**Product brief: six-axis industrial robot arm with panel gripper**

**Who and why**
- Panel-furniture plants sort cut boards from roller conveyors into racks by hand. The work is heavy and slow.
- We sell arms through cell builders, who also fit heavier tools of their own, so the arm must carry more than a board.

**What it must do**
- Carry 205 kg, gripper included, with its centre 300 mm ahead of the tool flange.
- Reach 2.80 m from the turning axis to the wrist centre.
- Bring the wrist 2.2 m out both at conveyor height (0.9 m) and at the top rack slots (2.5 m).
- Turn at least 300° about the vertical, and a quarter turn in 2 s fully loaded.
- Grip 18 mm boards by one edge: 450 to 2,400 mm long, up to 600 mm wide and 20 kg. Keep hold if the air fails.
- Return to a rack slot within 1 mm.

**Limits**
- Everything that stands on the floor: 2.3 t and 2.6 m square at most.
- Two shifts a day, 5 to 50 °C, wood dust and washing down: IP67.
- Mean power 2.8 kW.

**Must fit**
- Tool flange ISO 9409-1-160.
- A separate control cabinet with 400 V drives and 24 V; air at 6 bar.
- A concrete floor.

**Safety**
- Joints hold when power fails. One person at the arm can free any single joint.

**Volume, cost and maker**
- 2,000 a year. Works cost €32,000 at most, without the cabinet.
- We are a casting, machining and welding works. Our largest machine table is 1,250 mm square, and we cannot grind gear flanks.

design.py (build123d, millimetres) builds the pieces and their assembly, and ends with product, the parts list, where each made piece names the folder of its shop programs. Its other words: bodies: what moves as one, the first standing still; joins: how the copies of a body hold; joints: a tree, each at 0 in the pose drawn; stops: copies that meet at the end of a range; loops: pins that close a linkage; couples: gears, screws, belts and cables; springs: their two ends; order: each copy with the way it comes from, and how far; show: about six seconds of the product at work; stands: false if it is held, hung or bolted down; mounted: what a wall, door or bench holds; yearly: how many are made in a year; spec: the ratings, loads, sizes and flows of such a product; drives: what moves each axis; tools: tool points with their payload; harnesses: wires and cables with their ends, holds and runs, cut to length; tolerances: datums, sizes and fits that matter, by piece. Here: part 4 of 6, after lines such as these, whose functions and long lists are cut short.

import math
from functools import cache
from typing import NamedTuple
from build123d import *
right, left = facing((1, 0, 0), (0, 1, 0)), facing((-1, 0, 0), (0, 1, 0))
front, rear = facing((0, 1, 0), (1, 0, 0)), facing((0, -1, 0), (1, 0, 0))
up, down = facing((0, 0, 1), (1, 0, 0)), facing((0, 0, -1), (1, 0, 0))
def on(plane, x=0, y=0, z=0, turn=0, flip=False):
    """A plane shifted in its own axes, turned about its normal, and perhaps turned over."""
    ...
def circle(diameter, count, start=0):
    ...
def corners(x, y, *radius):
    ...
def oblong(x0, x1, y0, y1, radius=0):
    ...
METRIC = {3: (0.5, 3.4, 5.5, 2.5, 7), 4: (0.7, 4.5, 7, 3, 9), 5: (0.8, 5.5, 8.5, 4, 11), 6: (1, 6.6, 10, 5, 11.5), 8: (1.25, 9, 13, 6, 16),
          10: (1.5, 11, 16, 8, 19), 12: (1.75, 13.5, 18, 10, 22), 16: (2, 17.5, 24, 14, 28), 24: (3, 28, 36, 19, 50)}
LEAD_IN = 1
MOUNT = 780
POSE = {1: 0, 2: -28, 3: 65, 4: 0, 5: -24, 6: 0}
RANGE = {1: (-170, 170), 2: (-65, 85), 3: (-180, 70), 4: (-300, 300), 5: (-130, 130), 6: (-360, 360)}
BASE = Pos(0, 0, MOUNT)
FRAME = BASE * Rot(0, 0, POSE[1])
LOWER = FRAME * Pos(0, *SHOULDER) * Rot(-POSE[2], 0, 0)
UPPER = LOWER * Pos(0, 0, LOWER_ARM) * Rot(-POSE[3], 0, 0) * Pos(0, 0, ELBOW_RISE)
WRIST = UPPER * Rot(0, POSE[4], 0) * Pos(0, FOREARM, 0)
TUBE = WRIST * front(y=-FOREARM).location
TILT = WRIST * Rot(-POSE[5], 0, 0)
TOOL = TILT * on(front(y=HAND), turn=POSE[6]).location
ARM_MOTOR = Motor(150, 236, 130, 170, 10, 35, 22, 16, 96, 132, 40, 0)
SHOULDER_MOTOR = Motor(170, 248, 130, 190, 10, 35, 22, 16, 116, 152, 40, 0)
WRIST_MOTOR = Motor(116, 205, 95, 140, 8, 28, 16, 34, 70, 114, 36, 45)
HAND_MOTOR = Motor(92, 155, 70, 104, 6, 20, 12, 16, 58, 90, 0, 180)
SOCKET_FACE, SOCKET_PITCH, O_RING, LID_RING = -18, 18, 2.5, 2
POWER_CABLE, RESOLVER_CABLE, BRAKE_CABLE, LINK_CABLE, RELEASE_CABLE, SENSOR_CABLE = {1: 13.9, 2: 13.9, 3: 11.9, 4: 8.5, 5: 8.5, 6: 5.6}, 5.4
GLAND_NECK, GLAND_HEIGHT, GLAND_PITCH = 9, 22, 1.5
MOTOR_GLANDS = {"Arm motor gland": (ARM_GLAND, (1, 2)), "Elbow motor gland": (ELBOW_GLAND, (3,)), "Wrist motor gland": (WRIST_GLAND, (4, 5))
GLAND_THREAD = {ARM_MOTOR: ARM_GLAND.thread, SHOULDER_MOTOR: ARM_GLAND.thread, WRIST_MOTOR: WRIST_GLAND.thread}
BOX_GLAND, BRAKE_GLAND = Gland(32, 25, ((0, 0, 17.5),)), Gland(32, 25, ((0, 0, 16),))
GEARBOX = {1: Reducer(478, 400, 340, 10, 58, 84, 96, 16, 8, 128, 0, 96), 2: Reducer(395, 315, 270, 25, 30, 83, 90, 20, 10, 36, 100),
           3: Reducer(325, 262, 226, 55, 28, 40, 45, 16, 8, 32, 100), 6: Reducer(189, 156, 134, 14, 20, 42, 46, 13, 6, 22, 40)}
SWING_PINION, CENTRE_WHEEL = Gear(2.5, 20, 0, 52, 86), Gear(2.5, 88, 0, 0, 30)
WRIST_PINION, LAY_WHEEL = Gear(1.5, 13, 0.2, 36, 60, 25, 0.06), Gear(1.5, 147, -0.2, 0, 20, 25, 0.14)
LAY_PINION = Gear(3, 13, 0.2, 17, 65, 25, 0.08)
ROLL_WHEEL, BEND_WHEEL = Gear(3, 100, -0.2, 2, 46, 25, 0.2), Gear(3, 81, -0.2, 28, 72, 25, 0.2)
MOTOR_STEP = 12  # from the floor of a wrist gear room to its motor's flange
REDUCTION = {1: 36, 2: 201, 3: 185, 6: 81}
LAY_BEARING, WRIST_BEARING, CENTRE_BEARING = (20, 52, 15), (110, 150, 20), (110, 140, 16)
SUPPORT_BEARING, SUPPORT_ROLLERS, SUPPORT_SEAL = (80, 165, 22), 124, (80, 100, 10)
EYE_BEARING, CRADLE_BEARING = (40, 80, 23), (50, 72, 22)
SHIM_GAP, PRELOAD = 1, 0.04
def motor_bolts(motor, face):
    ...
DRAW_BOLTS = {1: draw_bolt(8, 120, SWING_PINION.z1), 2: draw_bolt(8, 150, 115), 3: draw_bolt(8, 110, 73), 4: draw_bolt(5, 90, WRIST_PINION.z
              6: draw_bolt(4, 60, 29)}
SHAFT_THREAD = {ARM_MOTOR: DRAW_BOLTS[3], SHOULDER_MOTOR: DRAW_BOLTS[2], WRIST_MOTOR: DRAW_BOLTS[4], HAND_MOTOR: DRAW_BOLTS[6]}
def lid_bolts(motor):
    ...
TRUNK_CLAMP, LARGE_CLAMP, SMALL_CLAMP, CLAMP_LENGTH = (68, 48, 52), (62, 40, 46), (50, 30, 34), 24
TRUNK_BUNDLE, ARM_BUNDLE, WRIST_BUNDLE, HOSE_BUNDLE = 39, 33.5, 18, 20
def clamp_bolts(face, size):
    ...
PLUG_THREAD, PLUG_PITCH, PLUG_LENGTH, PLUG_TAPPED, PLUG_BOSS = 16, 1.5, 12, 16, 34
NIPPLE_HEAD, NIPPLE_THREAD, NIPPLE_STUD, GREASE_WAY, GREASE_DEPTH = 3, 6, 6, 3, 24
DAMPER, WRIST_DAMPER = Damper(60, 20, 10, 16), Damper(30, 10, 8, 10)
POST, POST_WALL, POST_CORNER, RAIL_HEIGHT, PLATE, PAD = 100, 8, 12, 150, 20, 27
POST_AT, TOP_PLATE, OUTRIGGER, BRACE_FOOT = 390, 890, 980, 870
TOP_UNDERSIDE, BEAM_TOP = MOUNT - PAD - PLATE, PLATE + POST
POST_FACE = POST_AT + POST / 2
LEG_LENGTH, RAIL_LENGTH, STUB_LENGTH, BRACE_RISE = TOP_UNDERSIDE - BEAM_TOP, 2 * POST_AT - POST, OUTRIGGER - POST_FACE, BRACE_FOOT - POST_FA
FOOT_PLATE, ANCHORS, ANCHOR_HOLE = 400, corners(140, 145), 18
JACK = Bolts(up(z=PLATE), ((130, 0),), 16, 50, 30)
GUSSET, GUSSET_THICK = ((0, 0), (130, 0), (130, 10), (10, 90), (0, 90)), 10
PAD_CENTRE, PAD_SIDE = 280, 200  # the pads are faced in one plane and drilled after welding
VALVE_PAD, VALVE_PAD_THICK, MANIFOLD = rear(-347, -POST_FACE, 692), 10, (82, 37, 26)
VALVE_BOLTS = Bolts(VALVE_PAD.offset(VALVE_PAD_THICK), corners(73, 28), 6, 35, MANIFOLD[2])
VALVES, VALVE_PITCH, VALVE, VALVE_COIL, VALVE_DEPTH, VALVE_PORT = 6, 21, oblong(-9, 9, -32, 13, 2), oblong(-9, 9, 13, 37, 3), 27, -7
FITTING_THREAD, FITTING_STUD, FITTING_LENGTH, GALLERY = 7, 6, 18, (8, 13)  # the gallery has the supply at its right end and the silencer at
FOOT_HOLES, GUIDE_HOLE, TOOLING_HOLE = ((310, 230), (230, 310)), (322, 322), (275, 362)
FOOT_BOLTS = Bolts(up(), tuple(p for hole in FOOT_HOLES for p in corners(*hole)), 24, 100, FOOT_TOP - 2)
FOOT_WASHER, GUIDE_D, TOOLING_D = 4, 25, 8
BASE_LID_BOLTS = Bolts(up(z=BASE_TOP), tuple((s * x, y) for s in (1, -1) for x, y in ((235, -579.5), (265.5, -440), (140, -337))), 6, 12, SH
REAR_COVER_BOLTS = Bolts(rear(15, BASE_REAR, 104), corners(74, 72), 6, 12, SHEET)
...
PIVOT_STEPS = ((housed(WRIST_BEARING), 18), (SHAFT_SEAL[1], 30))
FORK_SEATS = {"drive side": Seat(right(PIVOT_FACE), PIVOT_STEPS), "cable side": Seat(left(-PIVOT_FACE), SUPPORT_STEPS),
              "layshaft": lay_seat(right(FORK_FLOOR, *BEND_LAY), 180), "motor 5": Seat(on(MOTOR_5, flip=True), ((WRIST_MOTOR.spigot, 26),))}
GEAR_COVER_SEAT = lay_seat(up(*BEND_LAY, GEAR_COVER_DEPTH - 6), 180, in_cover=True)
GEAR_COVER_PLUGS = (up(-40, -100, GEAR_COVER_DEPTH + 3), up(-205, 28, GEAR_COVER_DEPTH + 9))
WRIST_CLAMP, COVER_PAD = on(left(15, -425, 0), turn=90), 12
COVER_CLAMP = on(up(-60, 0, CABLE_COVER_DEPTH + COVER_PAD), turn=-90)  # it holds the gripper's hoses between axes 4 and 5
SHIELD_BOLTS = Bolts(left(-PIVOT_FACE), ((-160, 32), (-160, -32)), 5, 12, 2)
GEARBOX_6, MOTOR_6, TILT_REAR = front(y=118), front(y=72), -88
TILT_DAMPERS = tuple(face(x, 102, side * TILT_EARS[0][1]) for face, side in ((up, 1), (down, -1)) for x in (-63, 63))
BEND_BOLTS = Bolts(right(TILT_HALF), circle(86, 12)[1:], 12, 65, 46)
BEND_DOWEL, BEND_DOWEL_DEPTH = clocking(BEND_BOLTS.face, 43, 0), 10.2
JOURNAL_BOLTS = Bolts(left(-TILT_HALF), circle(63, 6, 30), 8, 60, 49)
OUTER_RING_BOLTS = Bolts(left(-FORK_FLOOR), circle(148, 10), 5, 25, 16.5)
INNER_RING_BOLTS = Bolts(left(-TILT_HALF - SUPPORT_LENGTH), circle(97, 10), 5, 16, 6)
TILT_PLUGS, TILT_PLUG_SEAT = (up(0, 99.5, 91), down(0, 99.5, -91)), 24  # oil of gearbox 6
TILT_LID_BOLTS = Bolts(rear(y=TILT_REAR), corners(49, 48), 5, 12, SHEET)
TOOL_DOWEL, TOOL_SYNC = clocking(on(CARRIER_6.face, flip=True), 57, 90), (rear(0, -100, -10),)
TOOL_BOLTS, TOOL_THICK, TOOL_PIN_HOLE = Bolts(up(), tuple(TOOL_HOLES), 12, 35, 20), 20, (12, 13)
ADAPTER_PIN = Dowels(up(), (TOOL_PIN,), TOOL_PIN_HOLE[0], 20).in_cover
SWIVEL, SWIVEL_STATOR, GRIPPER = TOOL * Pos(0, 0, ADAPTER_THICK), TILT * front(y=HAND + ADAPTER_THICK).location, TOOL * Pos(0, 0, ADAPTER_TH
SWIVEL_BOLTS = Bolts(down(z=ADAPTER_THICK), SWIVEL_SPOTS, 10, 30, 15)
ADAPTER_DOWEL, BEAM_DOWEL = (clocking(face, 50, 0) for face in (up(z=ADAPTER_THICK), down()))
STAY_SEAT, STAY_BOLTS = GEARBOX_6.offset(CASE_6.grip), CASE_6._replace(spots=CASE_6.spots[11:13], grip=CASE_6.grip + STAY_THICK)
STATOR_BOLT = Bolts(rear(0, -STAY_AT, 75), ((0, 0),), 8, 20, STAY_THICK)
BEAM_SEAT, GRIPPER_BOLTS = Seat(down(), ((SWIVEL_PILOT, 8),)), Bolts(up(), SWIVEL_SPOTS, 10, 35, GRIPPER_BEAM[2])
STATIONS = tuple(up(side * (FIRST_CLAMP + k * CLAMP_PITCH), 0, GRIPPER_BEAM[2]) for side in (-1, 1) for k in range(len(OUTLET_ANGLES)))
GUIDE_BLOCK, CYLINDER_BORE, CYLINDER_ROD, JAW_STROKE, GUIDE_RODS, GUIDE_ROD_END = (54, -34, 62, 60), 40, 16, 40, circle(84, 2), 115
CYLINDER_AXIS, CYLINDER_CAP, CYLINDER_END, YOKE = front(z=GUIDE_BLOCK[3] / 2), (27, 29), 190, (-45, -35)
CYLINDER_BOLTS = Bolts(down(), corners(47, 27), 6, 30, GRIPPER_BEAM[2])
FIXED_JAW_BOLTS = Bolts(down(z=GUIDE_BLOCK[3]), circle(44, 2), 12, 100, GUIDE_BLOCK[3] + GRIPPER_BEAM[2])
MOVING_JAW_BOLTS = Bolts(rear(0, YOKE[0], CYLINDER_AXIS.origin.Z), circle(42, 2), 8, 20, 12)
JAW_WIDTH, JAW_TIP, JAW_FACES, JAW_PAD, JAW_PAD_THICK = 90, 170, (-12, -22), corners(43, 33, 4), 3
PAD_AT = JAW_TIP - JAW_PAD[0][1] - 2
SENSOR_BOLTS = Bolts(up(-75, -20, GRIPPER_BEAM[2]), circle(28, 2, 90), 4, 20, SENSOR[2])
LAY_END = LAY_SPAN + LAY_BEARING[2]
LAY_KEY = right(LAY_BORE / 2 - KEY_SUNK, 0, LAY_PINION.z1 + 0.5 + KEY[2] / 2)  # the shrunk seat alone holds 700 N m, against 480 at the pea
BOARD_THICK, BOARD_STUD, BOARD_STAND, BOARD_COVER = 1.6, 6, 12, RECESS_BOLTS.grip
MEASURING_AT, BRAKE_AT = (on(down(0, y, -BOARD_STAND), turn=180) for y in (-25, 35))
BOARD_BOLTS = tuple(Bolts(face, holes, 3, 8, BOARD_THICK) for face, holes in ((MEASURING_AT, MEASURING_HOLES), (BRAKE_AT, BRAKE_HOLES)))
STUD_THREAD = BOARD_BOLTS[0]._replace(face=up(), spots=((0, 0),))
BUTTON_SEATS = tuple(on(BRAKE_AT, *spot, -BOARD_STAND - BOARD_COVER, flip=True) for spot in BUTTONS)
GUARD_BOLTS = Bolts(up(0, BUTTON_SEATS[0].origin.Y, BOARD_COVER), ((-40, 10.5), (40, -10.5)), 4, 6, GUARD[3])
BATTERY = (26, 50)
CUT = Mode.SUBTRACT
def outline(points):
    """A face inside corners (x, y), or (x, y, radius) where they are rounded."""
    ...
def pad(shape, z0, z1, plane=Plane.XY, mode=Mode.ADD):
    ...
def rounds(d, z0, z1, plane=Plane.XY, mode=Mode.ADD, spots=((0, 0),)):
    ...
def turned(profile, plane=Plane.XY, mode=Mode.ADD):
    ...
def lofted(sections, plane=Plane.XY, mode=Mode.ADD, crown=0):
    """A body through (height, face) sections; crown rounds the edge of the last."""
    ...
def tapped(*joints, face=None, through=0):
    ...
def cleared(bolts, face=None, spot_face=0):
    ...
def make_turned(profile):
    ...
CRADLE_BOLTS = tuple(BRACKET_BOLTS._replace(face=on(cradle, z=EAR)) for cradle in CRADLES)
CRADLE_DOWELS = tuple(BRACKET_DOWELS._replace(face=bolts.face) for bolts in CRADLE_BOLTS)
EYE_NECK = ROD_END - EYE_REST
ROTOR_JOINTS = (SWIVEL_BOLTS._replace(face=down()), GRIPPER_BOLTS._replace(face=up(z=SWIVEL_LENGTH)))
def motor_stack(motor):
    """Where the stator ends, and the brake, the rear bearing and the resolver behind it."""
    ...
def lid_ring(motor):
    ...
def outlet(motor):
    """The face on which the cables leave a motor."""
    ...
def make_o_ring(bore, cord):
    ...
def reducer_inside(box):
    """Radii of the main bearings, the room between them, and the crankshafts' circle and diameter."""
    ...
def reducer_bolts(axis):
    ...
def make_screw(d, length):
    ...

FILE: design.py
def make_power_socket():
    with BuildPart() as socket:
        pad(corners(22, 70, 4), 0, POWER_BOLTS.grip)
        pad(corners(21, 57, 5), 0, 26)
        pad(corners(POWER_CUTOUT[0] - 0.5, POWER_CUTOUT[1] - 0.5, 2), -14, 0)
        cleared(POWER_BOLTS, Plane.XY)
    return socket.part


def make_signal_socket():
    with BuildPart() as socket:
        rounds(SIGNAL_HOLE - 0.4, -14, 20)
        pad(corners(13, 13, 3), 0, SIGNAL_BOLTS.grip)
        cleared(SIGNAL_BOLTS, Plane.XY)
    return socket.part


def make_power_plug():
    with BuildPart() as hood:
        lofted([(26, outline(corners(21.5, 60, 5))), (82, outline(corners(20, 56, 8)))], crown=5)
        rounds(34, -28, 0, HOOD_OUTLET)
        rounds(8, -27, 27, right(z=36), spots=circle(80, 2))  # pins for the locking levers
    return hood.part


def make_signal_plug():
    return make_turned(((0, 20), (13, 20), (13, 44), (11, 46), (11, 76, 3), (0, 76)))


def make_board_stud():
    with BuildPart() as post:
        rounds(BOARD_STUD, -BOARD_STAND, 0)
        tapped(STUD_THREAD)
    return post.part


def make_valve_block():
    x, y, depth = MANIFOLD
    with BuildPart() as block:
        pad(corners(x, y, 3), 0, depth)
        pad(oblong(4 - x, x - 4, y, y + 8), 4, depth + 6)  # wiring rail, into which the coils plug
        cleared(VALVE_BOLTS, Plane.XY)
    return block.part


def make_valve():
    with BuildPart() as valve:
        pad(VALVE, 0, VALVE_DEPTH)
        rounds(FITTING_THREAD, -FITTING_STUD - 2, 0, up(0, VALVE_PORT, VALVE_DEPTH), CUT)
        rounds(4, VALVE_DEPTH - 2, VALVE_DEPTH, mode=CUT, spots=((-5, -26), (5, 7)))  # sunk screws
    return valve.part


def make_valve_fitting():
    with BuildPart() as fitting:
        turned(((0, -FITTING_STUD), (FITTING_THREAD / 2, -FITTING_STUD), (FITTING_THREAD / 2, 0), (5.5, 0), (5.5, 14), (4, 14), (4, 16), (6, 16), (6, FITTING_LENGTH), (0, FITTING_LENGTH)))
        pad(circle(13.8, 6), 0, 6)
        rounds(4, -FITTING_STUD, FITTING_LENGTH, mode=CUT)
    return fitting.part


def make_silencer():
    return make_turned(((0, 0), (6, 0), (6, 3), (8, 3), (8, 24, 3), (0, 24)))


# ================================================================ Where every copy sits, and on which body
PLACES = {}
SCREWS = {}
O_RINGS = {}


def place(piece, body, link, *planes):
    PLACES.setdefault(piece, []).extend((body, link * plane.location) for plane in planes or (Plane.XY,))


def fasten(piece, body, link, *joints):
    for bolts in joints:
        SCREWS[piece] = (bolts.d, bolts.length)
        place(piece, body, link, *(on(bolts.face, *spot, bolts.grip) for spot in bolts.spots))


def pin(piece, body, link, *joints):
    for dowels in joints:
        place(piece, body, link, *(on(dowels.face, *spot, -dowels.length / 2) for spot in dowels.spots))


def place_bearing(piece, housing, shaft, link, *planes):
    place(f"{piece} outer ring", housing, link, *planes)
    place(f"{piece} inner ring", shaft, link, *planes)


def meshed(turn, wheel, pinion, toward):
    """The turn of a pinion that lies in the given direction from its wheel."""
    return toward + 180 + (180 - (turn - toward) * wheel.teeth) / pinion.teeth


def names(piece, body=None):
    return [f"{piece}-{k}" for k, (carrier, _) in enumerate(PLACES[piece], 1) if body in (None, carrier)]


def copies(piece, shape):
    return [location * shape for _, location in PLACES[piece]]


def o_rings(piece):
    return copies(piece, make_o_ring(*O_RINGS[piece]))


def screws(piece):
    return copies(piece, make_screw(*SCREWS[piece]))


QUARTERS = [on(up(), turn=turn) for turn in (0, 90, 180, 270)]
OUTRIGGERS = [on(quarter, y=side * POST_AT) for quarter in QUARTERS for side in (-1, 1)]
place("Foot plate", "base", Pos(), *(on(arm, OUTRIGGER) for arm in OUTRIGGERS))
place("Cross beam", "base", Pos(), *(up(0, side * POST_AT, PLATE + POST / 2) for side in (1, -1)))
place("Floor beam", "base", Pos(), *(on(arm, z=PLATE + POST / 2) for arm in OUTRIGGERS[2:4]))
place("Outrigger", "base", Pos(), *(on(arm, POST_FACE + STUB_LENGTH / 2, z=PLATE + POST / 2) for arm in OUTRIGGERS[2:4] + OUTRIGGERS[6:]))
place("Post", "base", Pos(), *(Plane(on(quarter, POST_AT, POST_AT, BEAM_TOP + LEG_LENGTH / 2).location * Rot(0, 90, 0)) for quarter in QUARTERS))
place("Top rail", "base", Pos(), *(on(quarter, 0, POST_AT, TOP_UNDERSIDE - RAIL_HEIGHT / 2) for quarter in QUARTERS))
place("Brace", "base", Pos(), *(Plane(on(arm, BRACE_FOOT - BRACE_RISE / 2, z=BEAM_TOP + BRACE_RISE / 2).location * Rot(0, 45, 0) * Pos(0, 0, -POST / 2)) for arm in OUTRIGGERS))
place("Gusset", "base", Pos(), *(Plane(on(arm, BRACE_FOOT, turn=turn).location * right(-GUSSET_THICK / 2, POST / 2, PLATE).location) for arm in OUTRIGGERS for turn in (0, 180)))
place("Corner web", "base", Pos(), *(on(quarter, POST_FACE, POST_FACE, PLATE + POST / 2) for quarter in QUARTERS))
place("Top plate", "base", Pos(), up(z=TOP_UNDERSIDE))
place("Mounting pad", "base", Pos(), *(on(quarter, PAD_CENTRE, PAD_CENTRE, MOUNT - PAD) for quarter in QUARTERS))
place("Valve pad", "base", Pos(), VALVE_PAD)
place("Floor anchor", "base", Pos(), *(on(arm, OUTRIGGER + x, y, PLATE) for arm in OUTRIGGERS for x, y in ANCHORS))
fasten("Levelling screw", "base", Pos(), *(JACK._replace(face=on(arm, OUTRIGGER, z=PLATE)) for arm in OUTRIGGERS))

place("Round locating pin", "base", BASE, up(*corners(*GUIDE_HOLE)[2]))
place("Flattened locating pin", "base", BASE, up(*corners(*GUIDE_HOLE)[3]))
place("Base", "base", BASE)
place("Oil plug", "base", BASE, BASE_PLUG)
place("Drain O-ring", "base", BASE, on(DRAIN_PORT, z=-DRAIN_RECESS[1] / 2))
O_RINGS["Drain O-ring"] = DRAIN_RING
place("Base washer", "base", BASE, *(up(*spot, FOOT_BOLTS.grip) for spot in FOOT_BOLTS.spots))
place("Base bolt", "base", BASE, *(up(*spot, FOOT_BOLTS.grip + FOOT_WASHER) for spot in FOOT_BOLTS.spots))
for piece, bolts in (("Base lid", BASE_LID_BOLTS), ("Rear cover", REAR_COVER_BOLTS), ("Connector plate", CONNECTOR_BOLTS), ("Power socket", POWER_BOLTS), ("Signal socket", SIGNAL_BOLTS)):
    place(piece, "base", BASE, bolts.face)
    fasten(f"{piece} screw", "base", BASE, bolts)
fasten("Earth screw", "base", BASE, EARTH_SCREW)
place("Power plug", "base", BASE, POWER_BOLTS.face)
place("Signal plug", "base", BASE, SIGNAL_BOLTS.face)
place("Valve block", "base", Pos(), VALVE_BOLTS.face)
fasten("Valve block screw", "base", Pos(), VALVE_BOLTS)
place("Silencer", "base", VALVE_BOLTS.face.location, left(-MANIFOLD[0], *GALLERY))
for k in range(VALVES):
    seat = on(VALVE_BOLTS.face, (k - (VALVES - 1) / 2) * VALVE_PITCH, 0, MANIFOLD[2])
    place("Valve", "base", Pos(), seat)
    place("Valve coil", "base", Pos(), seat)
    place("Valve fitting", "base", Pos(), on(seat, 0, VALVE_PORT, VALVE_DEPTH))

place("Frame", "frame", FRAME)
place("Cable tube", "frame", FRAME)
place("Cable tube seal", "base", BASE, on(CARRIER_1.face, z=-2, flip=True))
place("Stop pin", "frame", FRAME, up(0, STOP_RADIUS))
fasten("Stop pin screw", "frame", FRAME, STOP_SCREWS)
place("Centre wheel", "centre wheel", FRAME, up(z=CENTRE_WHEEL_AT))
fasten("Centre wheel screw", "centre wheel", FRAME, CENTRE_BOLTS)
place_bearing("Centre bearing", "frame", "centre wheel", FRAME, up(z=CENTRE_BEARING_AT))
place("Gearbox 1 sun bearing", "base", BASE, on(GEARBOX_1, z=-GEARBOX[1].back - 2))

place("Axis 1 pinion", "rotor 1", FRAME, on(up(*SWING_AT, DECK_PAD), turn=meshed(0, CENTRE_WHEEL, SWING_PINION, SWING_ANGLE), flip=True))
place("Oil plug", "frame", FRAME, *FRAME_PLUGS, SHOULDER_DRAIN)
BOARDS = FRAME * on(RECESS, z=GASKET_FITTED).location
place("Box gland", "frame", FRAME, RECESS_ENTRIES[0])
place("Brake gland", "frame", FRAME, RECESS_ENTRIES[1])
place("Board gasket", "frame", FRAME, RECESS)
place("Board cover", "frame", BOARDS)
fasten("Board cover screw", "frame", BOARDS, RECESS_BOLTS._replace(face=Plane.XY))
place("Measuring board", "frame", BOARDS, MEASURING_AT)
place("Brake release board", "frame", BOARDS, BRAKE_AT)
fasten("Board screw", "frame", BOARDS, *BOARD_BOLTS)
place("Board stud", "frame", BOARDS, *(on(bolts.face, *spot) for bolts in BOARD_BOLTS for spot in bolts.spots))
place("Button cap", "frame", BOARDS, *BUTTON_SEATS)
place("Button guard", "frame", BOARDS, GUARD_BOLTS.face)
fasten("Button guard screw", "frame", BOARDS, GUARD_BOLTS)
BATTERY_AT = FRAME * BATTERY_CLAMP.location * rear(z=LARGE_CLAMP[1] / 2).location
place("Battery", "frame", BATTERY_AT)

place("Lower arm", "lower arm", LOWER)
place("Damper", "lower arm", LOWER, *ARM_DAMPERS)
pin("Clocking dowel", "lower arm", LOWER, *ARM_DOWELS)
place("Arm clamp", "lower arm", LOWER, *ARM_CLAMPS)
fasten("Arm clamp screw", "lower arm", LOWER, *ARM_CLAMP_BOLTS)
place("Eye shaft", "lower arm", LOWER, EYE_BOLTS.face)
fasten("Eye shaft screw", "lower arm", LOWER, EYE_BOLTS)
place("Eye spacer", "lower arm", EYE, up(z=EYE_BEARING[2] / 2), down(z=-EYE_BEARING[2] / 2))

place("Balancer shell", "balancer", BALANCER)
place("Rod guide", "balancer", BALANCER)
fasten("Rod guide screw", "balancer", BALANCER, GUIDE_BOLTS)
place("Guide bush", "balancer", BALANCER, up(z=GUIDE_END), down(z=FRONT_BUSH + BUSH[2]))
place("Rod wiper", "balancer", BALANCER, up(z=FRONT_BUSH + BUSH[2]))
place("Thrust washer", "balancer", BALANCER, right(TRUNNION_BOSS), left(-TRUNNION_BOSS))
for piece, bolts in (("Balancer plate", REAR_PLATE_BOLTS), ("Balancer cap", CAP_BOLTS)):
    place(piece, "balancer", BALANCER, bolts.face)
    fasten(f"{piece} screw", "balancer", BALANCER, bolts)
for piece, (_, seat) in zip(SPRINGS, SHELL_STEPS):
    place(piece, "balancer", ROD, up(z=seat - SPRING_UPRIGHT))
place("Piston rod", "balancer rod", ROD)
place("Piston", "balancer rod", ROD, up(z=PISTON_FACE))
fasten("Piston screw", "balancer rod", ROD, PISTON_BOLTS)
place("Rod eye", "balancer rod", ROD, up(z=EYE_REST))
place("Grease nipple", "balancer rod", ROD * Pos(0, 0, EYE_REST), EYE_NIPPLE)
place_bearing("Eye bearing", "balancer rod", "lower arm", EYE, up(z=-EYE_BEARING[2] / 2))
place("Eye cover", "balancer rod", EYE, up(z=EYE_BEARING[2] / 2))
place("Dust seal", "balancer rod", EYE, down(z=EYE_WIDTH / 2), up(z=-EYE_WIDTH / 2))
place("Cradle bracket", "frame", FRAME, *CRADLES)
fasten("Cradle screw", "frame", FRAME, *CRADLE_BOLTS)
pin("Cradle dowel", "frame", FRAME, *CRADLE_DOWELS)
place_bearing("Cradle bearing", "frame", "balancer", FRAME, *(on(cradle, z=BRACKET_THICK - BRACKET_SEAT.steps[0][1]) for cradle in CRADLES))
place("Dust seal", "frame", FRAME, *(on(cradle, z=2) for cradle in CRADLES))
place("Sealing cap", "frame", FRAME, *(on(cradle, z=BRACKET_THICK) for cradle in CRADLES))
for cradle in CRADLES:
    place("Grease nipple", "frame", FRAME * cradle.location, BRACKET_NIPPLE)

place("Arm housing", "arm housing", UPPER)
place("Elbow cover", "arm housing", UPPER, ELBOW_JOINT)
fasten("Elbow cover screw", "arm housing", UPPER, ELBOW_BOLTS)
pin("Cover dowel", "arm housing", UPPER, ELBOW_DOWELS)
place("Oil plug", "arm housing", UPPER, *HOUSING_PLUGS)
place("Oil plug", "arm housing", UPPER * ELBOW_JOINT.location, *ELBOW_COVER_PLUGS)
place("Shaft seal", "arm housing", UPPER * ELBOW_JOINT.location, on(ELBOW_COVER_SEATS[1].face, z=-ELBOW_COVER_SEATS[1].steps[0][1]))
place("Tube seal", "arm housing", UPPER, rear(y=HOUSING_NOSE - LEAD_IN))
place_bearing("Tube front bearing", "arm housing", "forearm", UPPER, rear(y=TUBE_COLLAR))
place_bearing("Tube rear bearing", "arm housing", "forearm", UPPER, front(y=TUBE_SHOULDER + SHIM_GAP))
place("Tube shim", "forearm", TUBE, up(z=TUBE_SHOULDER))
place("Forearm tube", "forearm", TUBE)
place("Axis 4 wheel", "forearm", TUBE, ROLL_BOLTS.face)
fasten("Axis 4 wheel screw", "forearm", TUBE, ROLL_BOLTS)
pin("Clocking dowel", "forearm", TUBE, ROLL_DOWEL)

place("Wrist fork", "forearm", WRIST)
fasten("Wrist screw", "forearm", WRIST, WRIST_BOLTS)
pin("Clocking dowel", "forearm", WRIST, WRIST_DOWEL)
for piece, bolts in (("Wrist gear cover", GEAR_COVER_BOLTS), ("Wrist cable cover", CABLE_COVER_BOLTS), ("Heat shield", SHIELD_BOLTS)):
    place(piece, "forearm", WRIST, bolts.face)
    fasten(f"{piece} screw", "forearm", WRIST, bolts)
pin("Cover dowel", "forearm", WRIST, GEAR_COVER_DOWELS)
PIVOT = on(FORK_SEATS["drive side"].face, z=-PIVOT_STEPS[0][1])
place_bearing("Wrist bearing", "forearm", "tilt housing", WRIST, PIVOT)
place("Shaft seal", "forearm", WRIST, on(PIVOT, z=-10))
place("Support seal", "forearm", WRIST, on(OUTER_RING_BOLTS.face, z=-18))
place("Support bearing outer ring", "forearm", WRIST, OUTER_RING_BOLTS.face)
fasten("Outer ring screw", "forearm", WRIST, OUTER_RING_BOLTS)
place("Support bearing inner ring", "tilt housing", TILT, OUTER_RING_BOLTS.face)
fasten("Inner ring screw", "tilt housing", TILT, INNER_RING_BOLTS)
place("Oil plug", "forearm", WRIST * GEAR_COVER_BOLTS.face.location, *GEAR_COVER_PLUGS)
place("Tilt housing", "tilt housing", TILT)
place("Oil plug", "tilt housing", TILT, *TILT_PLUGS)
place("Wrist damper", "tilt housing", TILT, *TILT_DAMPERS)
pin("Clocking dowel", "tilt housing", TILT, BEND_DOWEL)
for piece, bolts in (("Axis 5 wheel", BEND_BOLTS), ("Support journal", JOURNAL_BOLTS), ("Tilt lid", TILT_LID_BOLTS)):
    place(piece, "tilt housing", TILT, bolts.face)
    fasten(f"{piece} screw", "tilt housing", TILT, bolts)
place("Tool flange", "tool flange", TOOL)
pin("Clocking dowel", "tool flange", TOOL, TOOL_DOWEL)
place("Gripper adapter", "tool flange", TOOL)
pin("Adapter pin", "tool flange", TOOL, ADAPTER_PIN)
fasten("Gripper adapter screw", "tool flange", TOOL, TOOL_BOLTS)
pin("Clocking dowel", "tool flange", TOOL, ADAPTER_DOWEL)
place("Swivel rotor", "tool flange", SWIVEL)
fasten("Swivel screw", "tool flange", TOOL, SWIVEL_BOLTS)
place("Swivel stator", "tilt housing", SWIVEL_STATOR)
fasten("Swivel stator screw", "tilt housing", SWIVEL_STATOR, STATOR_BOLT)
place("Torque stay", "tilt housing", TILT, STAY_SEAT)
fasten("Torque stay screw", "tilt housing", TILT, STAY_BOLTS)
place("Gripper beam", "tool flange", GRIPPER)
pin("Clocking dowel", "tool flange", GRIPPER, BEAM_DOWEL)
fasten("Gripper beam screw", "tool flange", GRIPPER, GRIPPER_BOLTS)
place("Panel sensor", "tool flange", GRIPPER, SENSOR_BOLTS.face)
fasten("Panel sensor screw", "tool flange", GRIPPER, SENSOR_BOLTS)
JAWS = [f"jaw {k}" for k in range(1, len(STATIONS) + 1)]
for jaw, station in zip(JAWS, STATIONS):
    link = GRIPPER * station.location
    for piece, body in (("Cylinder body", "tool flange"), ("Fixed jaw", "tool flange"), ("Cylinder rod", jaw), ("Moving jaw", jaw)):
        place(piece, body, link)
    fasten("Cylinder screw", "tool flange", link, CYLINDER_BOLTS)
    fasten("Fixed jaw screw", "tool flange", link, FIXED_JAW_BOLTS)
    fasten("Moving jaw screw", jaw, link, MOVING_JAW_BOLTS)
    place("Jaw pad", "tool flange", link, rear(0, JAW_FACES[0], PAD_AT))
    place("Jaw pad", jaw, link, front(0, JAW_FACES[1], PAD_AT))

# The two spur stages of axes 4 and 5: body, link, floor of the gear room, the wheel's turn, directions to the layshaft and on to the motor
GEAR_TRAINS = {4: ("arm housing", UPPER, rear(y=CASE_FLOOR), -POSE[4], ROLL_ANGLES), 5: ("forearm", WRIST, right(FORK_FLOOR), -POSE[5], (180, 180))}
for axis, (body, link, floor, turn, (first, second)) in GEAR_TRAINS.items():
    wheel, lay, motor = (ROLL_WHEEL, ROLL_LAY, ROLL_MOTOR) if axis == 4 else (BEND_WHEEL, BEND_LAY, BEND_MOTOR)
    turn = meshed(turn, wheel, LAY_PINION, first)
    shaft = on(floor, *lay, -LAY_BEARING[2], turn)
    place("Layshaft", f"layshaft {axis}", link, shaft)
    place("Key", f"layshaft {axis}", link * shaft.location, LAY_KEY)
    place("Lay wheel", f"layshaft {axis}", link, on(shaft, z=LAY_PINION.z1))
    place_bearing("Lay bearing", body, f"layshaft {axis}", link, shaft, on(shaft, z=LAY_END, flip=True))
    place("Wrist pinion", f"rotor {axis}", link, on(floor, *motor, MOTOR_STEP, meshed(turn, LAY_WHEEL, WRIST_PINION, second)))
for body, link, seat in (("arm housing", UPPER, HOUSING_SEATS["layshaft"]), ("arm housing", UPPER * ELBOW_JOINT.location, ELBOW_COVER_SEATS[0]),
                         ("forearm", WRIST, FORK_SEATS["layshaft"]), ("forearm", WRIST * GEAR_COVER_BOLTS.face.location, GEAR_COVER_SEAT)):
    place("Eccentric sleeve", body, link, on(seat.face, z=-LAY_BEARING[2]))

MOTORS = {1: ("Arm motor", ARM_MOTOR, "frame", FRAME * MOTOR_1.location), 2: ("Shoulder motor", SHOULDER_MOTOR, "frame", FRAME * MOTOR_2.location),
          3: ("Arm motor", ARM_MOTOR, "arm housing", UPPER * MOTOR_3.location), 4: ("Wrist motor", WRIST_MOTOR, "arm housing", UPPER * MOTOR_4.location),
          5: ("Wrist motor", WRIST_MOTOR, "forearm", WRIST * MOTOR_5.location), 6: ("Hand motor", HAND_MOTOR, "tilt housing", TILT * MOTOR_6.location)}
for axis, (kind, motor, body, link) in MOTORS.items():
    for part in ("housing", "stator", "brake", "resolver"):
        place(f"{kind} {part}", body, link)
    pinions = [location for carrier, location in PLACES["Axis 1 pinion"] + PLACES["Wrist pinion"] if carrier == f"rotor {axis}"]
    place(f"{kind} rotor", f"rotor {axis}", pinions[0] if pinions else link)
    fasten(f"Pinion {axis} screw", f"rotor {axis}", link, DRAW_BOLTS[axis])
    O_RINGS[f"{kind} O-ring"] = (motor.spigot - 1.6 * O_RING, O_RING)
    place(f"{kind} bearing", body, link, up(z=-6), up(z=motor_stack(motor)[2]))
    place(f"{kind} O-ring", body, link, up(z=4.2))
    fasten(f"Motor {axis} screw", body, link, motor_bolts(motor, Plane.XY))
    if motor.box:
        place(f"{kind} lid", body, link, lid_bolts(motor).face)
        place(f"{kind} lid O-ring", body, link, on(lid_bolts(motor).face, z=-0.39 * LID_RING))
        O_RINGS[f"{kind} lid O-ring"] = (lid_ring(motor), LID_RING)
        fasten("Motor lid screw", body, link, lid_bolts(motor))
for piece, (_, axes) in MOTOR_GLANDS.items():
    for _, motor, body, link in map(MOTORS.get, axes):
        place(piece, body, link, outlet(motor))

# Reducers: the body of the case, the body of the carrier, where the case's flange sits
GEARBOXES = {1: ("frame", "base", FRAME * GEARBOX_1.location), 2: ("frame", "lower arm", FRAME * GEARBOX_2.location),
             3: ("arm housing", "lower arm", UPPER * GEARBOX_3.location), 6: ("tilt housing", "tool flange", TILT * GEARBOX_6.location)}
for axis, (case_body, carrier_body, link) in GEARBOXES.items():
    box, unit, (*_, z0, z1, cranks, _) = GEARBOX[axis], f"Gearbox {axis}", reducer_inside(GEARBOX[axis])
    carrier = link * Rot(0, 0, -POSE[axis] if axis == 2 else POSE[axis])
    place(f"{unit} case", case_body, link)
    place(f"{unit} O-ring", case_body, link, up(z=-5))
    O_RINGS[f"{unit} O-ring"] = (box.body - 1.6 * O_RING, O_RING)
    place(f"{unit} main bearing", case_body, link, up(z=-box.back), up(z=z1))
    place(f"{unit} seal", case_body, link, down(z=box.front))
    place(f"{unit} carrier", carrier_body, carrier)
    place(f"{unit} cycloid disc", carrier_body, carrier, up(z=z0 + 0.5), up(z=(z0 + z1) / 2 + 0.5))
    place(f"{unit} crankshaft", carrier_body, carrier, *(up(*spot) for spot in circle(cranks, 3)))
    place(f"{unit} input gear", *(("centre wheel", FRAME) if axis == 1 else (f"rotor {axis}", MOTORS[axis][3])))
    case_bolts, carrier_bolts = reducer_bolts(axis)
    fasten(f"{unit} case screw", case_body, link, case_bolts._replace(spots=[spot for spot in case_bolts.spots if spot not in STAY_BOLTS.spots]))
    fasten(f"{unit} carrier screw", carrier_body, carrier, carrier_bolts)

# Clamps that are screwed down over what they hold: size, bore, body, link, seat
CLAMPS = {"Base clamp": (TRUNK_CLAMP, TRUNK_BUNDLE, "base", BASE, BASE_CLAMP), "Frame clamp": (TRUNK_CLAMP, TRUNK_BUNDLE, "frame", FRAME, FRAME_CLAMP),
          "Shoulder clamp": (LARGE_CLAMP, ARM_BUNDLE, "frame", FRAME, LOOP_CLAMP), "Housing clamp": (LARGE_CLAMP, ARM_BUNDLE, "arm housing", UPPER, TOP_CLAMP),
          "Elbow clamp": (SMALL_CLAMP, WRIST_BUNDLE, "arm housing", UPPER, REAR_CLAMP), "Wrist clamp": (SMALL_CLAMP, WRIST_BUNDLE, "forearm", WRIST, WRIST_CLAMP),
          "Elbow hose clamp": (SMALL_CLAMP, HOSE_BUNDLE, "arm housing", UPPER, HOSE_CLAMP),
          "Wrist hose clamp": (SMALL_CLAMP, HOSE_BUNDLE, "forearm", WRIST * CABLE_COVER_BOLTS.face.location, COVER_CLAMP),
          "Battery clamp": (LARGE_CLAMP, BATTERY[0], "frame", FRAME, BATTERY_CLAMP)}
for piece, (size, _, body, link, seat) in CLAMPS.items():
    place(piece, body, link, seat)
    fasten(f"{piece} screw", body, link, clamp_bolts(seat, size))


# ================================================================ What is made and what is bought
WHITE, BLACK, GREY = "#d8d9de paint", "#2c2e31 paint", "#a9adab plastic"
IRON, LIGHT_ALLOY, STEEL, SHEET_STEEL, GEAR_STEEL = "ductile iron", "aluminium A356", "mild steel S235", "steel DC01", "case-hardening steel 16MnCr5"
MADE = {(STEEL, BLACK): "Foot plate, Cross beam, Floor beam, Outrigger, Post, Top rail, Brace, Gusset, Corner web, Top plate, Mounting pad, Valve pad",
        (IRON, WHITE): "Base, Frame, Lower arm, Arm housing, Forearm tube, Wrist fork, Tilt housing, Balancer shell, Rod guide, Rod eye, Cradle bracket",
        (IRON, "blackened steel"): "Piston",
        (LIGHT_ALLOY, WHITE): "Elbow cover, Wrist gear cover, Wrist cable cover",
        ("ABS", GREY): "Button guard",
        (SHEET_STEEL, WHITE): "Base lid, Rear cover, Connector plate, Balancer cap, Tilt lid, Board cover, Arm motor lid, Shoulder motor lid, Wrist motor lid",
        (SHEET_STEEL, "zinc steel"): "Heat shield, Torque stay",
        ("structural steel S355", WHITE): "Balancer plate",
        ("structural steel S355", "blackened steel"): "Stop pin",
        (STEEL, "zinc steel"): "Cable tube, Eye cover",
        ("rubber NBR", "black rubber"): "Board gasket, Jaw pad",
        ("alloy steel 42CrMo4", "blackened steel"): "Tool flange, Support journal, Eccentric sleeve, Eye shaft, Eye spacer",
        ("alloy steel 42CrMo4", "chrome"): "Piston rod",
        ("aluminium 6061-T6", "aluminium"): "Gripper beam, Gripper adapter, Fixed jaw, Moving jaw",
        ("FR4", "green"): "Measuring board, Brake release board",
        (GEAR_STEEL, "steel"): "Axis 1 pinion, Centre wheel, Wrist pinion, Layshaft, Lay wheel, Axis 4 wheel, Axis 5 wheel"}


def point(link, *xyz):
    return [round(v, 3) for v in (link * Pos(*xyz or (0, 0, 0))).position]


def way(link, *xyz):
    return [round(v, 6) for v in (link * Pos(*xyz)).position - link.position]


def threads(bolts, depth=None):
    face = bolts.face.location
    return [{"male": False, "d": bolts.d, "pitch": bolts.pitch, "from": point(face, *spot, 0), "to": point(face, *spot, -(depth or bolts.thread))} for spot in bolts.spots]


def stud(d, pitch, length, z=0, male=True):
    return [{"male": male, "d": d, "pitch": pitch, "from": [0, 0, z], "to": [0, 0, z - length]}]


def bought(name, finish, material, grams, **more):
    return {"bought": name, "finish": finish, "material": material, "grams": grams, **more}


PIECES = {piece: {"folder": piece.lower().replace(" ", "_"), "material": material, "finish": finish} for (material, finish), row in MADE.items() for piece in row.split(", ")}
PIECES |= {piece: {"folder": piece.lower().replace(" ", "_"), "material": "spring steel", "finish": "blackened steel"} for piece in SPRINGS}
PIECES["Rod eye"]["threads"] = stud(EYE_THREAD, EYE_PITCH, EYE_SHANK, EYE_NECK)
PIECES["Piston rod"]["threads"] = stud(EYE_THREAD, EYE_PITCH, EYE_SHANK + 4 - EYE_RELIEF, ROD_END - EYE_RELIEF, False)
# Socket screws of M8 and up are class 12.9 and tightened to torque; all screws and the rod eye's thread take medium thread locker; listed by size alone
PIECES |= {piece: {"bought": f"ISO4762 M{d}x{length}", "finish": "blackened steel" if piece in ("Cylinder screw", "Fixed jaw screw", "Levelling screw") else "zinc steel"}
           for piece, (d, length) in SCREWS.items()}
MOTOR_PARTS = {"housing": (WHITE, "steel"), "stator": ("copper", "steel"), "rotor": ("steel", "steel"), "brake": ("blackened steel", "steel"), "resolver": ("brass", "steel"), "bearing": ("steel", "steel")}
# Stall torque in N m, its current in A, and top speed, at which the windings give 370 V at most; the kW are for running without a pause
WINDINGS = {ARM_MOTOR: (42, 22, 3200), SHOULDER_MOTOR: (52, 27, 3200), WRIST_MOTOR: (19, 8.5, 2700), HAND_MOTOR: (10, 4.6, 2800)}
for kind, motor, kilowatts, brake, grams in (("Arm motor", ARM_MOTOR, 9, 60, (9200, 7300, 8200, 1950, 220, 180)), ("Shoulder motor", SHOULDER_MOTOR, 11, 70, (10400, 9800, 11000, 2400, 220, 180)),
                                             ("Wrist motor", WRIST_MOTOR, 4, 24, (4200, 3650, 3700, 1100, 140, 110)), ("Hand motor", HAND_MOTOR, 2.4, 12, (3300, 1400, 2100, 650, 70, 60))):
    torque, amps, rpm = WINDINGS[motor]
    name = f"AC servo motor 400 V {kilowatts} kW {torque} N m {amps} A {rpm} rpm, IP67, with PTC thermistor, resolver and 24 V holding brake {brake} N m" + ", on potted leads with plugs" * (not motor.box)
    PIECES |= {f"{kind} {part}": bought(name, *look, weight) for (part, look), weight in zip(MOTOR_PARTS.items(), grams)}
    PIECES[f"{kind} rotor"]["threads"] = threads(SHAFT_THREAD[motor])
PIECES |= {piece: {"bought": f"ORING {bore:g}x{cord}"} for piece, (bore, cord) in O_RINGS.items()}
PIECES |= {piece: {"bought": f"ISO2338 {dowels.d}x{dowels.length}"}
           for piece, dowels in (("Cover dowel", ELBOW_DOWELS), ("Cradle dowel", BRACKET_DOWELS), ("Clocking dowel", TOOL_DOWEL))}
REDUCER_PARTS = {"case": (WHITE, "steel"), "carrier": ("steel", "steel"), "main bearing": ("steel", "steel"), "cycloid disc": ("steel", "steel"), "crankshaft": ("blackened steel", "steel"),
                 "seal": ("black rubber", "rubber FKM"), "input gear": ("steel", "steel")}
for axis, rating, grams in ((1, "hollow shaft, 4900", (40000, 34000, 2600, 11600, 1100, 150, 3900)), (2, "7000", (21000, 25000, 2300, 9400, 1000, 90, 700)),
                            (3, "4900", (13500, 14500, 1300, 6000, 650, 60, 400)), (6, "780", (2700, 3700, 420, 720, 150, 20, 70))):
    name = f"cycloidal reducer {REDUCTION[axis]}:1 with main bearings, {rating} N m"
    PIECES |= {f"Gearbox {axis} {part}": bought(name, *look, weight) for (part, look), weight in zip(REDUCER_PARTS.items(), grams)}
    PIECES[f"Gearbox {axis} carrier"]["threads"] = threads(reducer_bolts(axis)[1])
PIECES["Gearbox 1 sun bearing"] = {**PIECES["Gearbox 1 main bearing"], "grams": 500}
PIECES["Gearbox 1 input gear"]["threads"] = threads(CENTRE_BOLTS)
for piece, name, grams in (("Tube front bearing", "angular contact bearing 71932, 160x220x28", 2700), ("Tube rear bearing", "angular contact bearing 71930, 150x210x28", 2500),
                           ("Wrist bearing", "cylindrical roller bearing N1922, 110x150x20", 900), ("Support bearing", "crossed roller bearing RU124X UU CC0, preloaded and sealed, 80x165x22", 2600),
                           ("Centre bearing", "deep groove ball bearing 61822, 110x140x16", 500), ("Eye bearing", "spherical roller bearing 22208 W33, 40x80x23", 520),
                           ("Cradle bearing", "needle roller bearing NA4910 C3, 50x72x22", 270), ("Lay bearing", "cylindrical roller bearing NJ304 C3, 20x52x15", 150)):
    inner = 0.25 if piece == "Lay bearing" else 0.5  # its rollers count with the outer ring
    PIECES |= {f"{piece} {ring} ring": bought(name, "steel", "steel", grams * share) for ring, share in (("inner", inner), ("outer", 1 - inner))}
PIECES["Support bearing inner ring"]["threads"] = threads(INNER_RING_BOLTS._replace(face=up(z=SUPPORT_BEARING[2])), SUPPORT_BEARING[2])
PIECES |= {piece: bought(f"split cable clamp, bore {bore}", "black plastic", "PA6", size[1]) for piece, (size, bore, *_) in CLAMPS.items()}
VALVE_TERMINAL = "valve terminal, six 3/2 valves 24 V, with silencer and a sensor input"
ROBOT_SWIVEL = "robot swivel for 250 kg: rotary union with six air passages 10 bar and slip ring 3 x 24 V"

CLAMP_CYLINDER = "guided pneumatic cylinder, bore 40, stroke 40, double-acting, 6 bar, with ball guides and pilot check valve"
PIECES |= {
    "Arm clamp": bought(f"split cable clamp with nuts M6, bore {ARM_BUNDLE}", "black plastic", "PA6", 50, threads=threads(clamp_bolts(down(z=LARGE_CLAMP[1] - CLAMP_NUT), LARGE_CLAMP), CLAMP_NUT)),
    "Base bolt": {"bought": "ISO4017 M24x100", "finish": "blackened steel"},
    "Base washer": {"bought": "ISO7089 M24"},
    "Floor anchor": bought("wedge anchor bolt M16x145 with nut and washer", "zinc steel", "steel", 150, hosted=True),
    "Shaft seal": bought("radial shaft seal 110x130x8", "black rubber", "rubber FKM", 40),
    "Tube shim": bought("laminated steel shim ring 150x166, peeled from 1.5", "steel", "steel", 30),
    "Support seal": bought("radial shaft seal 80x100x10", "black rubber", "rubber FKM", 35),
    "Key": bought("parallel key DIN 6885 A 8x7x20", "steel", "steel", 8),
    "Adapter pin": bought("diamond locating pin 12x20", "steel", "steel", 15),
    "Round locating pin": bought("locating pin DIN 6321 B 25", "steel", "steel", 105),
    "Flattened locating pin": bought("locating pin DIN 6321 C 25", "steel", "steel", 70),
    "Thrust washer": bought("steel-backed PTFE thrust washer 50x78x2", "bronze", "steel", 40),
    "Rod wiper": bought("rod wiper seal 60x70x7", "black rubber", "rubber NBR", 12),
    "Grease nipple": bought("flush grease nipple DIN 3405 A M6", "zinc steel", "steel", 2, threads=stud(NIPPLE_THREAD, METRIC[NIPPLE_THREAD][0], NIPPLE_STUD)),
    "Cable tube seal": bought("radial shaft seal 90x110x8", "black rubber", "rubber FKM", 35),
    **{piece: bought(f"split cable gland M{gland.thread}x1.5, IP68, with seven-hole insert: {middle} and 6 x {six}", "black plastic", "PA6", 35, threads=stud(gland.thread, GLAND_PITCH, GLAND_NECK))
       for piece, gland, middle, six in (("Box gland", BOX_GLAND, LINK_CABLE, RESOLVER_CABLE), ("Brake gland", BRAKE_GLAND, RELEASE_CABLE, BRAKE_CABLE))},
    "Tube seal": bought("radial shaft seal 180x220x15", "black rubber", "rubber FKM", 220),
    "Dust seal": bought("radial seal with dust lip 50x68x8", "black rubber", "rubber NBR", 20),
    "Sealing cap": bought("end cap seal VK 72x9", WHITE, "rubber NBR", 45),
    "Guide bush": bought("graphite-plugged bronze bush ISO 4379 60x70x50", "bronze", "bronze", 450),
    **{piece: bought(f"polyurethane buffer {size.d}x{size.height}, 92 Shore A, with stud M{size.thread}", "black rubber", "TPU", grams, threads=stud(size.thread, METRIC[size.thread][0], size.stud))
       for piece, size, grams in (("Damper", DAMPER, 120), ("Wrist damper", WRIST_DAMPER, 20))},
    "Oil plug": bought("screw plug DIN 908 M16x1.5 with sealing ring", "zinc steel", "steel", 22, threads=stud(PLUG_THREAD, PLUG_PITCH, PLUG_LENGTH)),
    **{piece: bought(f"split EMC cable gland M{gland.thread}x1.5, IP68, with three-hole insert: " + ", ".join(str(d) for *_, d in gland.holes), "nickel", "brass", 3 * gland.insert,
                     threads=stud(gland.thread, GLAND_PITCH, GLAND_NECK)) for piece, (gland, _) in MOTOR_GLANDS.items()},
    "Battery": bought("lithium battery pack 3.6 V 8.5 Ah, ER26500 with fuse and lead", "#e8e8e0 plastic", "steel", 55),
    "Button cap": bought("silicone push button boot 10", "black rubber", "silicone", 1),
    "Board stud": bought("weld stud with inside thread ISO 13918 IT M3, 6x12", "steel", "steel", 2, threads=threads(STUD_THREAD)),
    "Valve block": bought(VALVE_TERMINAL, "aluminium", "aluminium", 700),
    "Valve": bought(VALVE_TERMINAL, "#7c6c9c paint", "aluminium", 50, threads=[{**stud(FITTING_THREAD, 1, FITTING_STUD, male=False)[0], "from": [0, VALVE_PORT, VALVE_DEPTH],
                                                                               "to": [0, VALVE_PORT, VALVE_DEPTH - FITTING_STUD - 2]}]),
    "Valve coil": bought(VALVE_TERMINAL, "black plastic", "PA6", 25),
    "Silencer": bought(VALVE_TERMINAL, "white plastic", "HDPE", 4),
    "Valve fitting": bought("push-in fitting M7 for hose 6", "nickel", "brass", 9, threads=stud(FITTING_THREAD, 1, FITTING_STUD)),
    "Swivel rotor": bought(ROBOT_SWIVEL, "steel", "steel", 7000, threads=[hole for bolts in ROTOR_JOINTS for hole in threads(bolts)]),
    "Swivel stator": bought(ROBOT_SWIVEL, "aluminium", "aluminium", 1800, threads=threads(STATOR_BOLT)),
    "Cylinder body": bought(CLAMP_CYLINDER, "aluminium", "aluminium", 1800, threads=threads(CYLINDER_BOLTS)),
    "Cylinder rod": bought(CLAMP_CYLINDER, "chrome", "steel", 1100, threads=threads(MOVING_JAW_BOLTS, YOKE[1] - YOKE[0])),
    "Panel sensor": bought("photoelectric sensor 24 V with background suppression, IP67, plug M8", "black plastic", "ABS", 20),
    **{f"Power {half}": bought("modular heavy-duty connector 24B, IP67: three modules of 4 contacts 830 V 40 A, three of 6 contacts 500 V 16 A, earthed frame, locking levers, screen clamp, potted back",
                               "#4a4d52 paint", "aluminium", 380) for half in ("socket", "plug")},
    **{f"Signal {half}": bought("circular connector M23, 12 contacts, IP67, with coupling nut and potted back", "nickel", "brass", 60) for half in ("socket", "plug")}}
for kind, motor in (("Arm motor", ARM_MOTOR), ("Shoulder motor", SHOULDER_MOTOR), ("Wrist motor", WRIST_MOTOR)):
    mouth = outlet(motor).location
    PIECES[f"{kind} housing"]["threads"] = [*threads(lid_bolts(motor)), {"male": False, "d": GLAND_THREAD[motor], "pitch": GLAND_PITCH, "from": point(mouth), "to": point(mouth, 0, 0, -10)}]


# ================================================================ Joins
def motor_part(axis, part):
    kind = MOTORS[axis][0]
    return f"{kind} {part}-{sum(MOTORS[k][0] == kind for k in range(1, axis + 1))}"


def pinion(axis):
    return {1: "Axis 1 pinion-1", 4: "Wrist pinion-1", 5: "Wrist pinion-2"}.get(axis, f"Gearbox {axis} input gear-1")


FLOOR_MEMBERS = ["Cross beam-2", "Cross beam-1", "Outrigger-1", "Outrigger-2", "Cross beam-1", "Cross beam-2", "Outrigger-3", "Outrigger-4"]
# MAG fillet welds of the pedestal
WELDS = [*((member, other) for k, member in enumerate(FLOOR_MEMBERS, 1) for other in (f"Foot plate-{k}", f"Brace-{k}", f"Gusset-{2 * k - 1}", f"Gusset-{2 * k}")),
         *((f"Gusset-{k}", f"Foot plate-{(k + 1) // 2}") for k in range(1, 17)), *((f"Brace-{k}", f"Post-{(k // 2 - 1) % 4 + 1}") for k in range(1, 9)),
         *((f"Floor beam-{i}", f"Cross beam-{j}") for i in (1, 2) for j in (1, 2)), ("Valve pad-1", "Post-3"), ("Valve pad-1", "Top rail-3"),
         *(pair for k in range(1, 5) for pair in (*((f"{piece}-{k}", f"Cross beam-{(k + 1) // 2}") for piece in ("Outrigger", "Post", "Corner web")), (f"Corner web-{k}", f"Outrigger-{k}"),
                                                  (f"Top rail-{k}", f"Post-{k}"), (f"Top rail-{k}", f"Post-{k % 4 + 1}"), (f"Top rail-{k}", "Top plate-1"), (f"Mounting pad-{k}", "Top plate-1")))]
BEARING_SEATS = [("Tube front bearing", 1, "Arm housing-1", "Forearm tube-1"), ("Tube rear bearing", 1, "Arm housing-1", "Forearm tube-1"), ("Eye bearing", 1, "Rod eye-1", None),
                 ("Wrist bearing", 1, "Wrist fork-1", "Axis 5 wheel-1"), ("Centre bearing", 1, None, "Gearbox 1 input gear-1"),
                 ("Cradle bearing", 1, "Cradle bracket-1", "Balancer shell-1"), ("Cradle bearing", 2, "Cradle bracket-2", "Balancer shell-1"),
                 *(("Lay bearing", k, f"Eccentric sleeve-{k}", f"Layshaft-{(k + 1) // 2}") for k in range(1, 5))]
# Seals and caps grip by a rubber skin 0.3 over size; drawn at their nominal size
PRESS_FITS = [*((f"{piece} {ring} ring-{k}", seat) for piece, k, *seats in BEARING_SEATS for ring, seat in zip(("outer", "inner"), seats) if seat),
              ("Cable tube-1", "Frame-1"), ("Rod wiper-1", "Rod guide-1"),
              ("Round locating pin-1", "Mounting pad-3"), ("Flattened locating pin-1", "Mounting pad-4"), ("Adapter pin-1", "Gripper adapter-1"),
              *zip(names("Clocking dowel"), ("Lower arm-1", "Lower arm-1", "Forearm tube-1", "Wrist fork-1")),
              *zip(names("Clocking dowel", "tool flange"), ("Tool flange-1", "Gripper adapter-1", "Gripper beam-1")),
              ("Tube seal-1", "Arm housing-1"), ("Eye cover-1", "Rod eye-1"), *zip(names("Lay wheel"), names("Layshaft")), *zip(names("Sealing cap"), names("Cradle bracket")),
              *zip(names("Eccentric sleeve"), ("Arm housing-1", "Elbow cover-1", "Wrist fork-1", "Wrist gear cover-1")), ("Support seal-1", "Wrist fork-1"),
              *zip(names("Shaft seal"), ("Elbow cover-1", "Wrist fork-1")), *zip(names("Dust seal"), ("Eye cover-1", "Rod eye-1", *names("Cradle bracket"))),
              *((bush, "Rod guide-1") for bush in names("Guide bush")), ("Cable tube seal-1", "Gearbox 1 carrier-1"),
              *((dowel, seat) for piece, body, seat in (("Cradle dowel", "frame", "Frame-1"), ("Cover dowel", "arm housing", "Arm housing-1"), ("Cover dowel", "forearm", "Wrist fork-1"))
                for dowel in names(piece, body))]
# Flange sealant closes the oil rooms under the elbow cover, the wrist gear cover and each reducer's carrier; it holds nothing and is not listed
JOINS = [*([*pair, "weld"] for pair in WELDS), *([*pair, "press"] for pair in PRESS_FITS), *([cap, "Board cover-1", "snap"] for cap in names("Button cap")),
         *([post, "Board cover-1", "weld"] for post in names("Board stud")), ["Battery-1", "Battery clamp-1", "clamp"],
         *([*pair, "glue"] for pair in zip(names("Jaw pad"), (jaw for jaws in zip(names("Fixed jaw"), names("Moving jaw")) for jaw in jaws)))]


# ================================================================ Joints and drives
def where(copy):
    piece, _, number = copy.rpartition("-")
    return PLACES[piece][int(number) - 1][1]


def hinge(name, carrier, body, link, axis=(0, 0, 1), **more):
    return {"name": name, "type": "hinge", "on": carrier, "moves": body, "at": point(link), "axis": way(link, *axis), **more}


def spur(follower, driver, wheel, pinion_gear, *between):
    return {"follows": follower, "drive": driver, "ratio": -wheel.teeth / pinion_gear.teeth, "between": list(between)}


LINKS = ["base", "frame", "lower arm", "arm housing", "forearm", "tilt housing", "tool flange"]
AXES = {1: (GEARBOXES[1][2], -1), 2: (GEARBOXES[2][2], -1), 3: (GEARBOXES[3][2], -1), 4: (TUBE, 1), 5: (WRIST * right().location, -1), 6: (GEARBOXES[6][2], 1)}
STROKE = 228
JOINTS = [*(hinge(f"axis {k}", LINKS[k - 1], LINKS[k], link, (0, 0, sense), range=[end - POSE[k] for end in RANGE[k]]) for k, (link, sense) in AXES.items()),
          hinge("centre wheel", "frame", "centre wheel", where("Centre wheel-1")),
          *(hinge(f"layshaft {k}", GEAR_TRAINS[k][0], f"layshaft {k}", where(f"Layshaft-{k - 3}"), (0, 0, -1)) for k in GEAR_TRAINS),
          *(hinge(f"rotor {k}", body, f"rotor {k}", link, (0, 0, -1)) for k, (_, _, body, link) in MOTORS.items()),
          hinge("balancer swing", "frame", "balancer", BALANCER, (1, 0, 0), range=[-8, 30]),
          {"name": "balancer stroke", "type": "slide", "on": "balancer", "moves": "balancer rod", "at": point(BALANCER, 0, 0, SHELL_FRONT), "axis": way(BALANCER, 0, 0, 1),
           "range": [-DRAWN_OUT - 1, STROKE - DRAWN_OUT]},
          *({"name": jaw, "type": "slide", "on": "tool flange", "moves": jaw, "at": point(link * CYLINDER_AXIS.location), "axis": way(link, 0, -1, 0), "range": [0, JAW_STROKE]}
            for jaw, link in PLACES["Cylinder rod"])]
CYLINDERS = dict(zip(JAWS, zip(names("Cylinder body"), names("Cylinder rod"))))
STOPS = [{"joint": jaw, "at": at, "between": [rod, body]} for jaw, (body, rod) in CYLINDERS.items() for at in (0, JAW_STROKE)]
COUPLES = [*({"follows": "centre wheel" if k == 1 else f"rotor {k}", "drive": f"axis {k}", "ratio": ratio, "between": [f"Gearbox {k} input gear-1", f"Gearbox {k} carrier-1"], "unit": True}
             for k, ratio in REDUCTION.items()),
           spur("rotor 1", "centre wheel", CENTRE_WHEEL, SWING_PINION, pinion(1), "Centre wheel-1"),
           *(spur(f"layshaft {k}", f"axis {k}", wheel, LAY_PINION, f"Layshaft-{k - 3}", f"Axis {k} wheel-1") for k, wheel in ((4, ROLL_WHEEL), (5, BEND_WHEEL))),
           *(spur(f"rotor {k}", f"layshaft {k}", LAY_WHEEL, WRIST_PINION, pinion(k), f"Lay wheel-{k - 3}") for k in GEAR_TRAINS)]
# Rated and peak torque in N m, speed in degrees a second; no more than the motor gives through the gearing, with 15 % lost in a reducer and 2 % in a spur stage
RATINGS = {1: (4400, 11000, 100), 2: (7000, 17500, 90), 3: (4900, 12250, 90), 4: (1263, 3000, 170), 5: (1263, 3000, 120), 6: (680, 1500, 190)}
DRIVES = [{"joint": f"axis {k}", "by": [motor_part(k, "stator"), motor_part(k, "rotor")], "rated": rated, "peak": peak, "speed": speed, "brake": True} for k, (rated, peak, speed) in RATINGS.items()]
# At 6 bar a cylinder pulls its jaw shut with 630 N and pushes it open with 750; its check valve keeps the grip if the air fails
DRIVES += [{"joint": jaw, "by": list(cylinder), "rated": 630, "peak": 750, "speed": 150} for jaw, cylinder in CYLINDERS.items()]


def jaws_at(opening):
    return dict.fromkeys(JAWS, opening)


# ================================================================ Order of assembly
def put(what, travel, side=(0, 0, 1), like=None):
    """One step: the copies come from that side of the first one's own axes, or of another copy's."""
    what = [what] if isinstance(what, str) else list(what)
    side = (0, 0, side) if isinstance(side, int) else side
    return {"put": what, "from": way(where(like or what[0]), *side), "travel": travel}


def drive(piece, part=slice(None), deep=2):
    return put(names(piece)[part], SCREWS[piece][1] + deep)


def swung_in(copy, travel, hub):
    """A copy that comes in from the side, toward the z axis of hub, before it goes down its own axis."""
    x, y, _ = point(hub.inverse() * where(copy))
    return {"put": [copy], "path": [way(where(copy), 0, 0, travel), way(hub, x, y, 0)]}


def close(piece, travel=40, deep=2):
    return [put(f"{piece}-1", travel), drive(f"{piece} screw", deep=deep)]


def group(name, first, *steps):
    return {"group": name, "steps": [{"put": [first] if isinstance(first, str) else first}, *steps]}


def rings(piece, k=1):
    return [f"{piece} outer ring-{k}", f"{piece} inner ring-{k}"]


def fit_gearbox(axis, *more):
    unit = f"Gearbox {axis}"
    parts = [copy for part in REDUCER_PARTS if part != "input gear" or axis == 1 for copy in names(f"{unit} {part}")] + names("Gearbox 1 sun bearing") * (axis == 1)
    return [group(unit.lower(), parts, put(f"{unit} O-ring-1", 90, -1), *more), put(f"@{unit.lower()}", 200 if axis == 1 else 150, like=f"{unit} case-1"), drive(f"{unit} case screw")]


def fit_motor(axis, travel):
    kind, motor, *_ = MOTORS[axis]
    housing = motor_part(axis, "housing")
    number = int(housing[-1])
    unit = [*(motor_part(axis, part) for part in MOTOR_PARTS if part != "bearing"), *names(f"{kind} bearing")[2 * number - 2:2 * number]]
    return [group(f"motor {axis}", unit, put(pinion(axis), 40), drive(f"Pinion {axis} screw"), put(motor_part(axis, "O-ring"), 150)), put(f"@motor {axis}", travel, -1, housing),
            drive(f"Motor {axis} screw")]


def fit_layshaft(k):
    return [group(f"layshaft {k}", f"Layshaft-{k}", put(f"Key-{k}", 12), put(f"Lay wheel-{k}", 40), *(put(f"Lay bearing inner ring-{end}", 20, -1) for end in (2 * k - 1, 2 * k))),
            put(f"@layshaft {k}", 90, like=f"Layshaft-{k}")]


def fit_sleeve(k, travel):
    return [put(f"Eccentric sleeve-{k}", travel), put(f"Lay bearing outer ring-{k}", travel)]
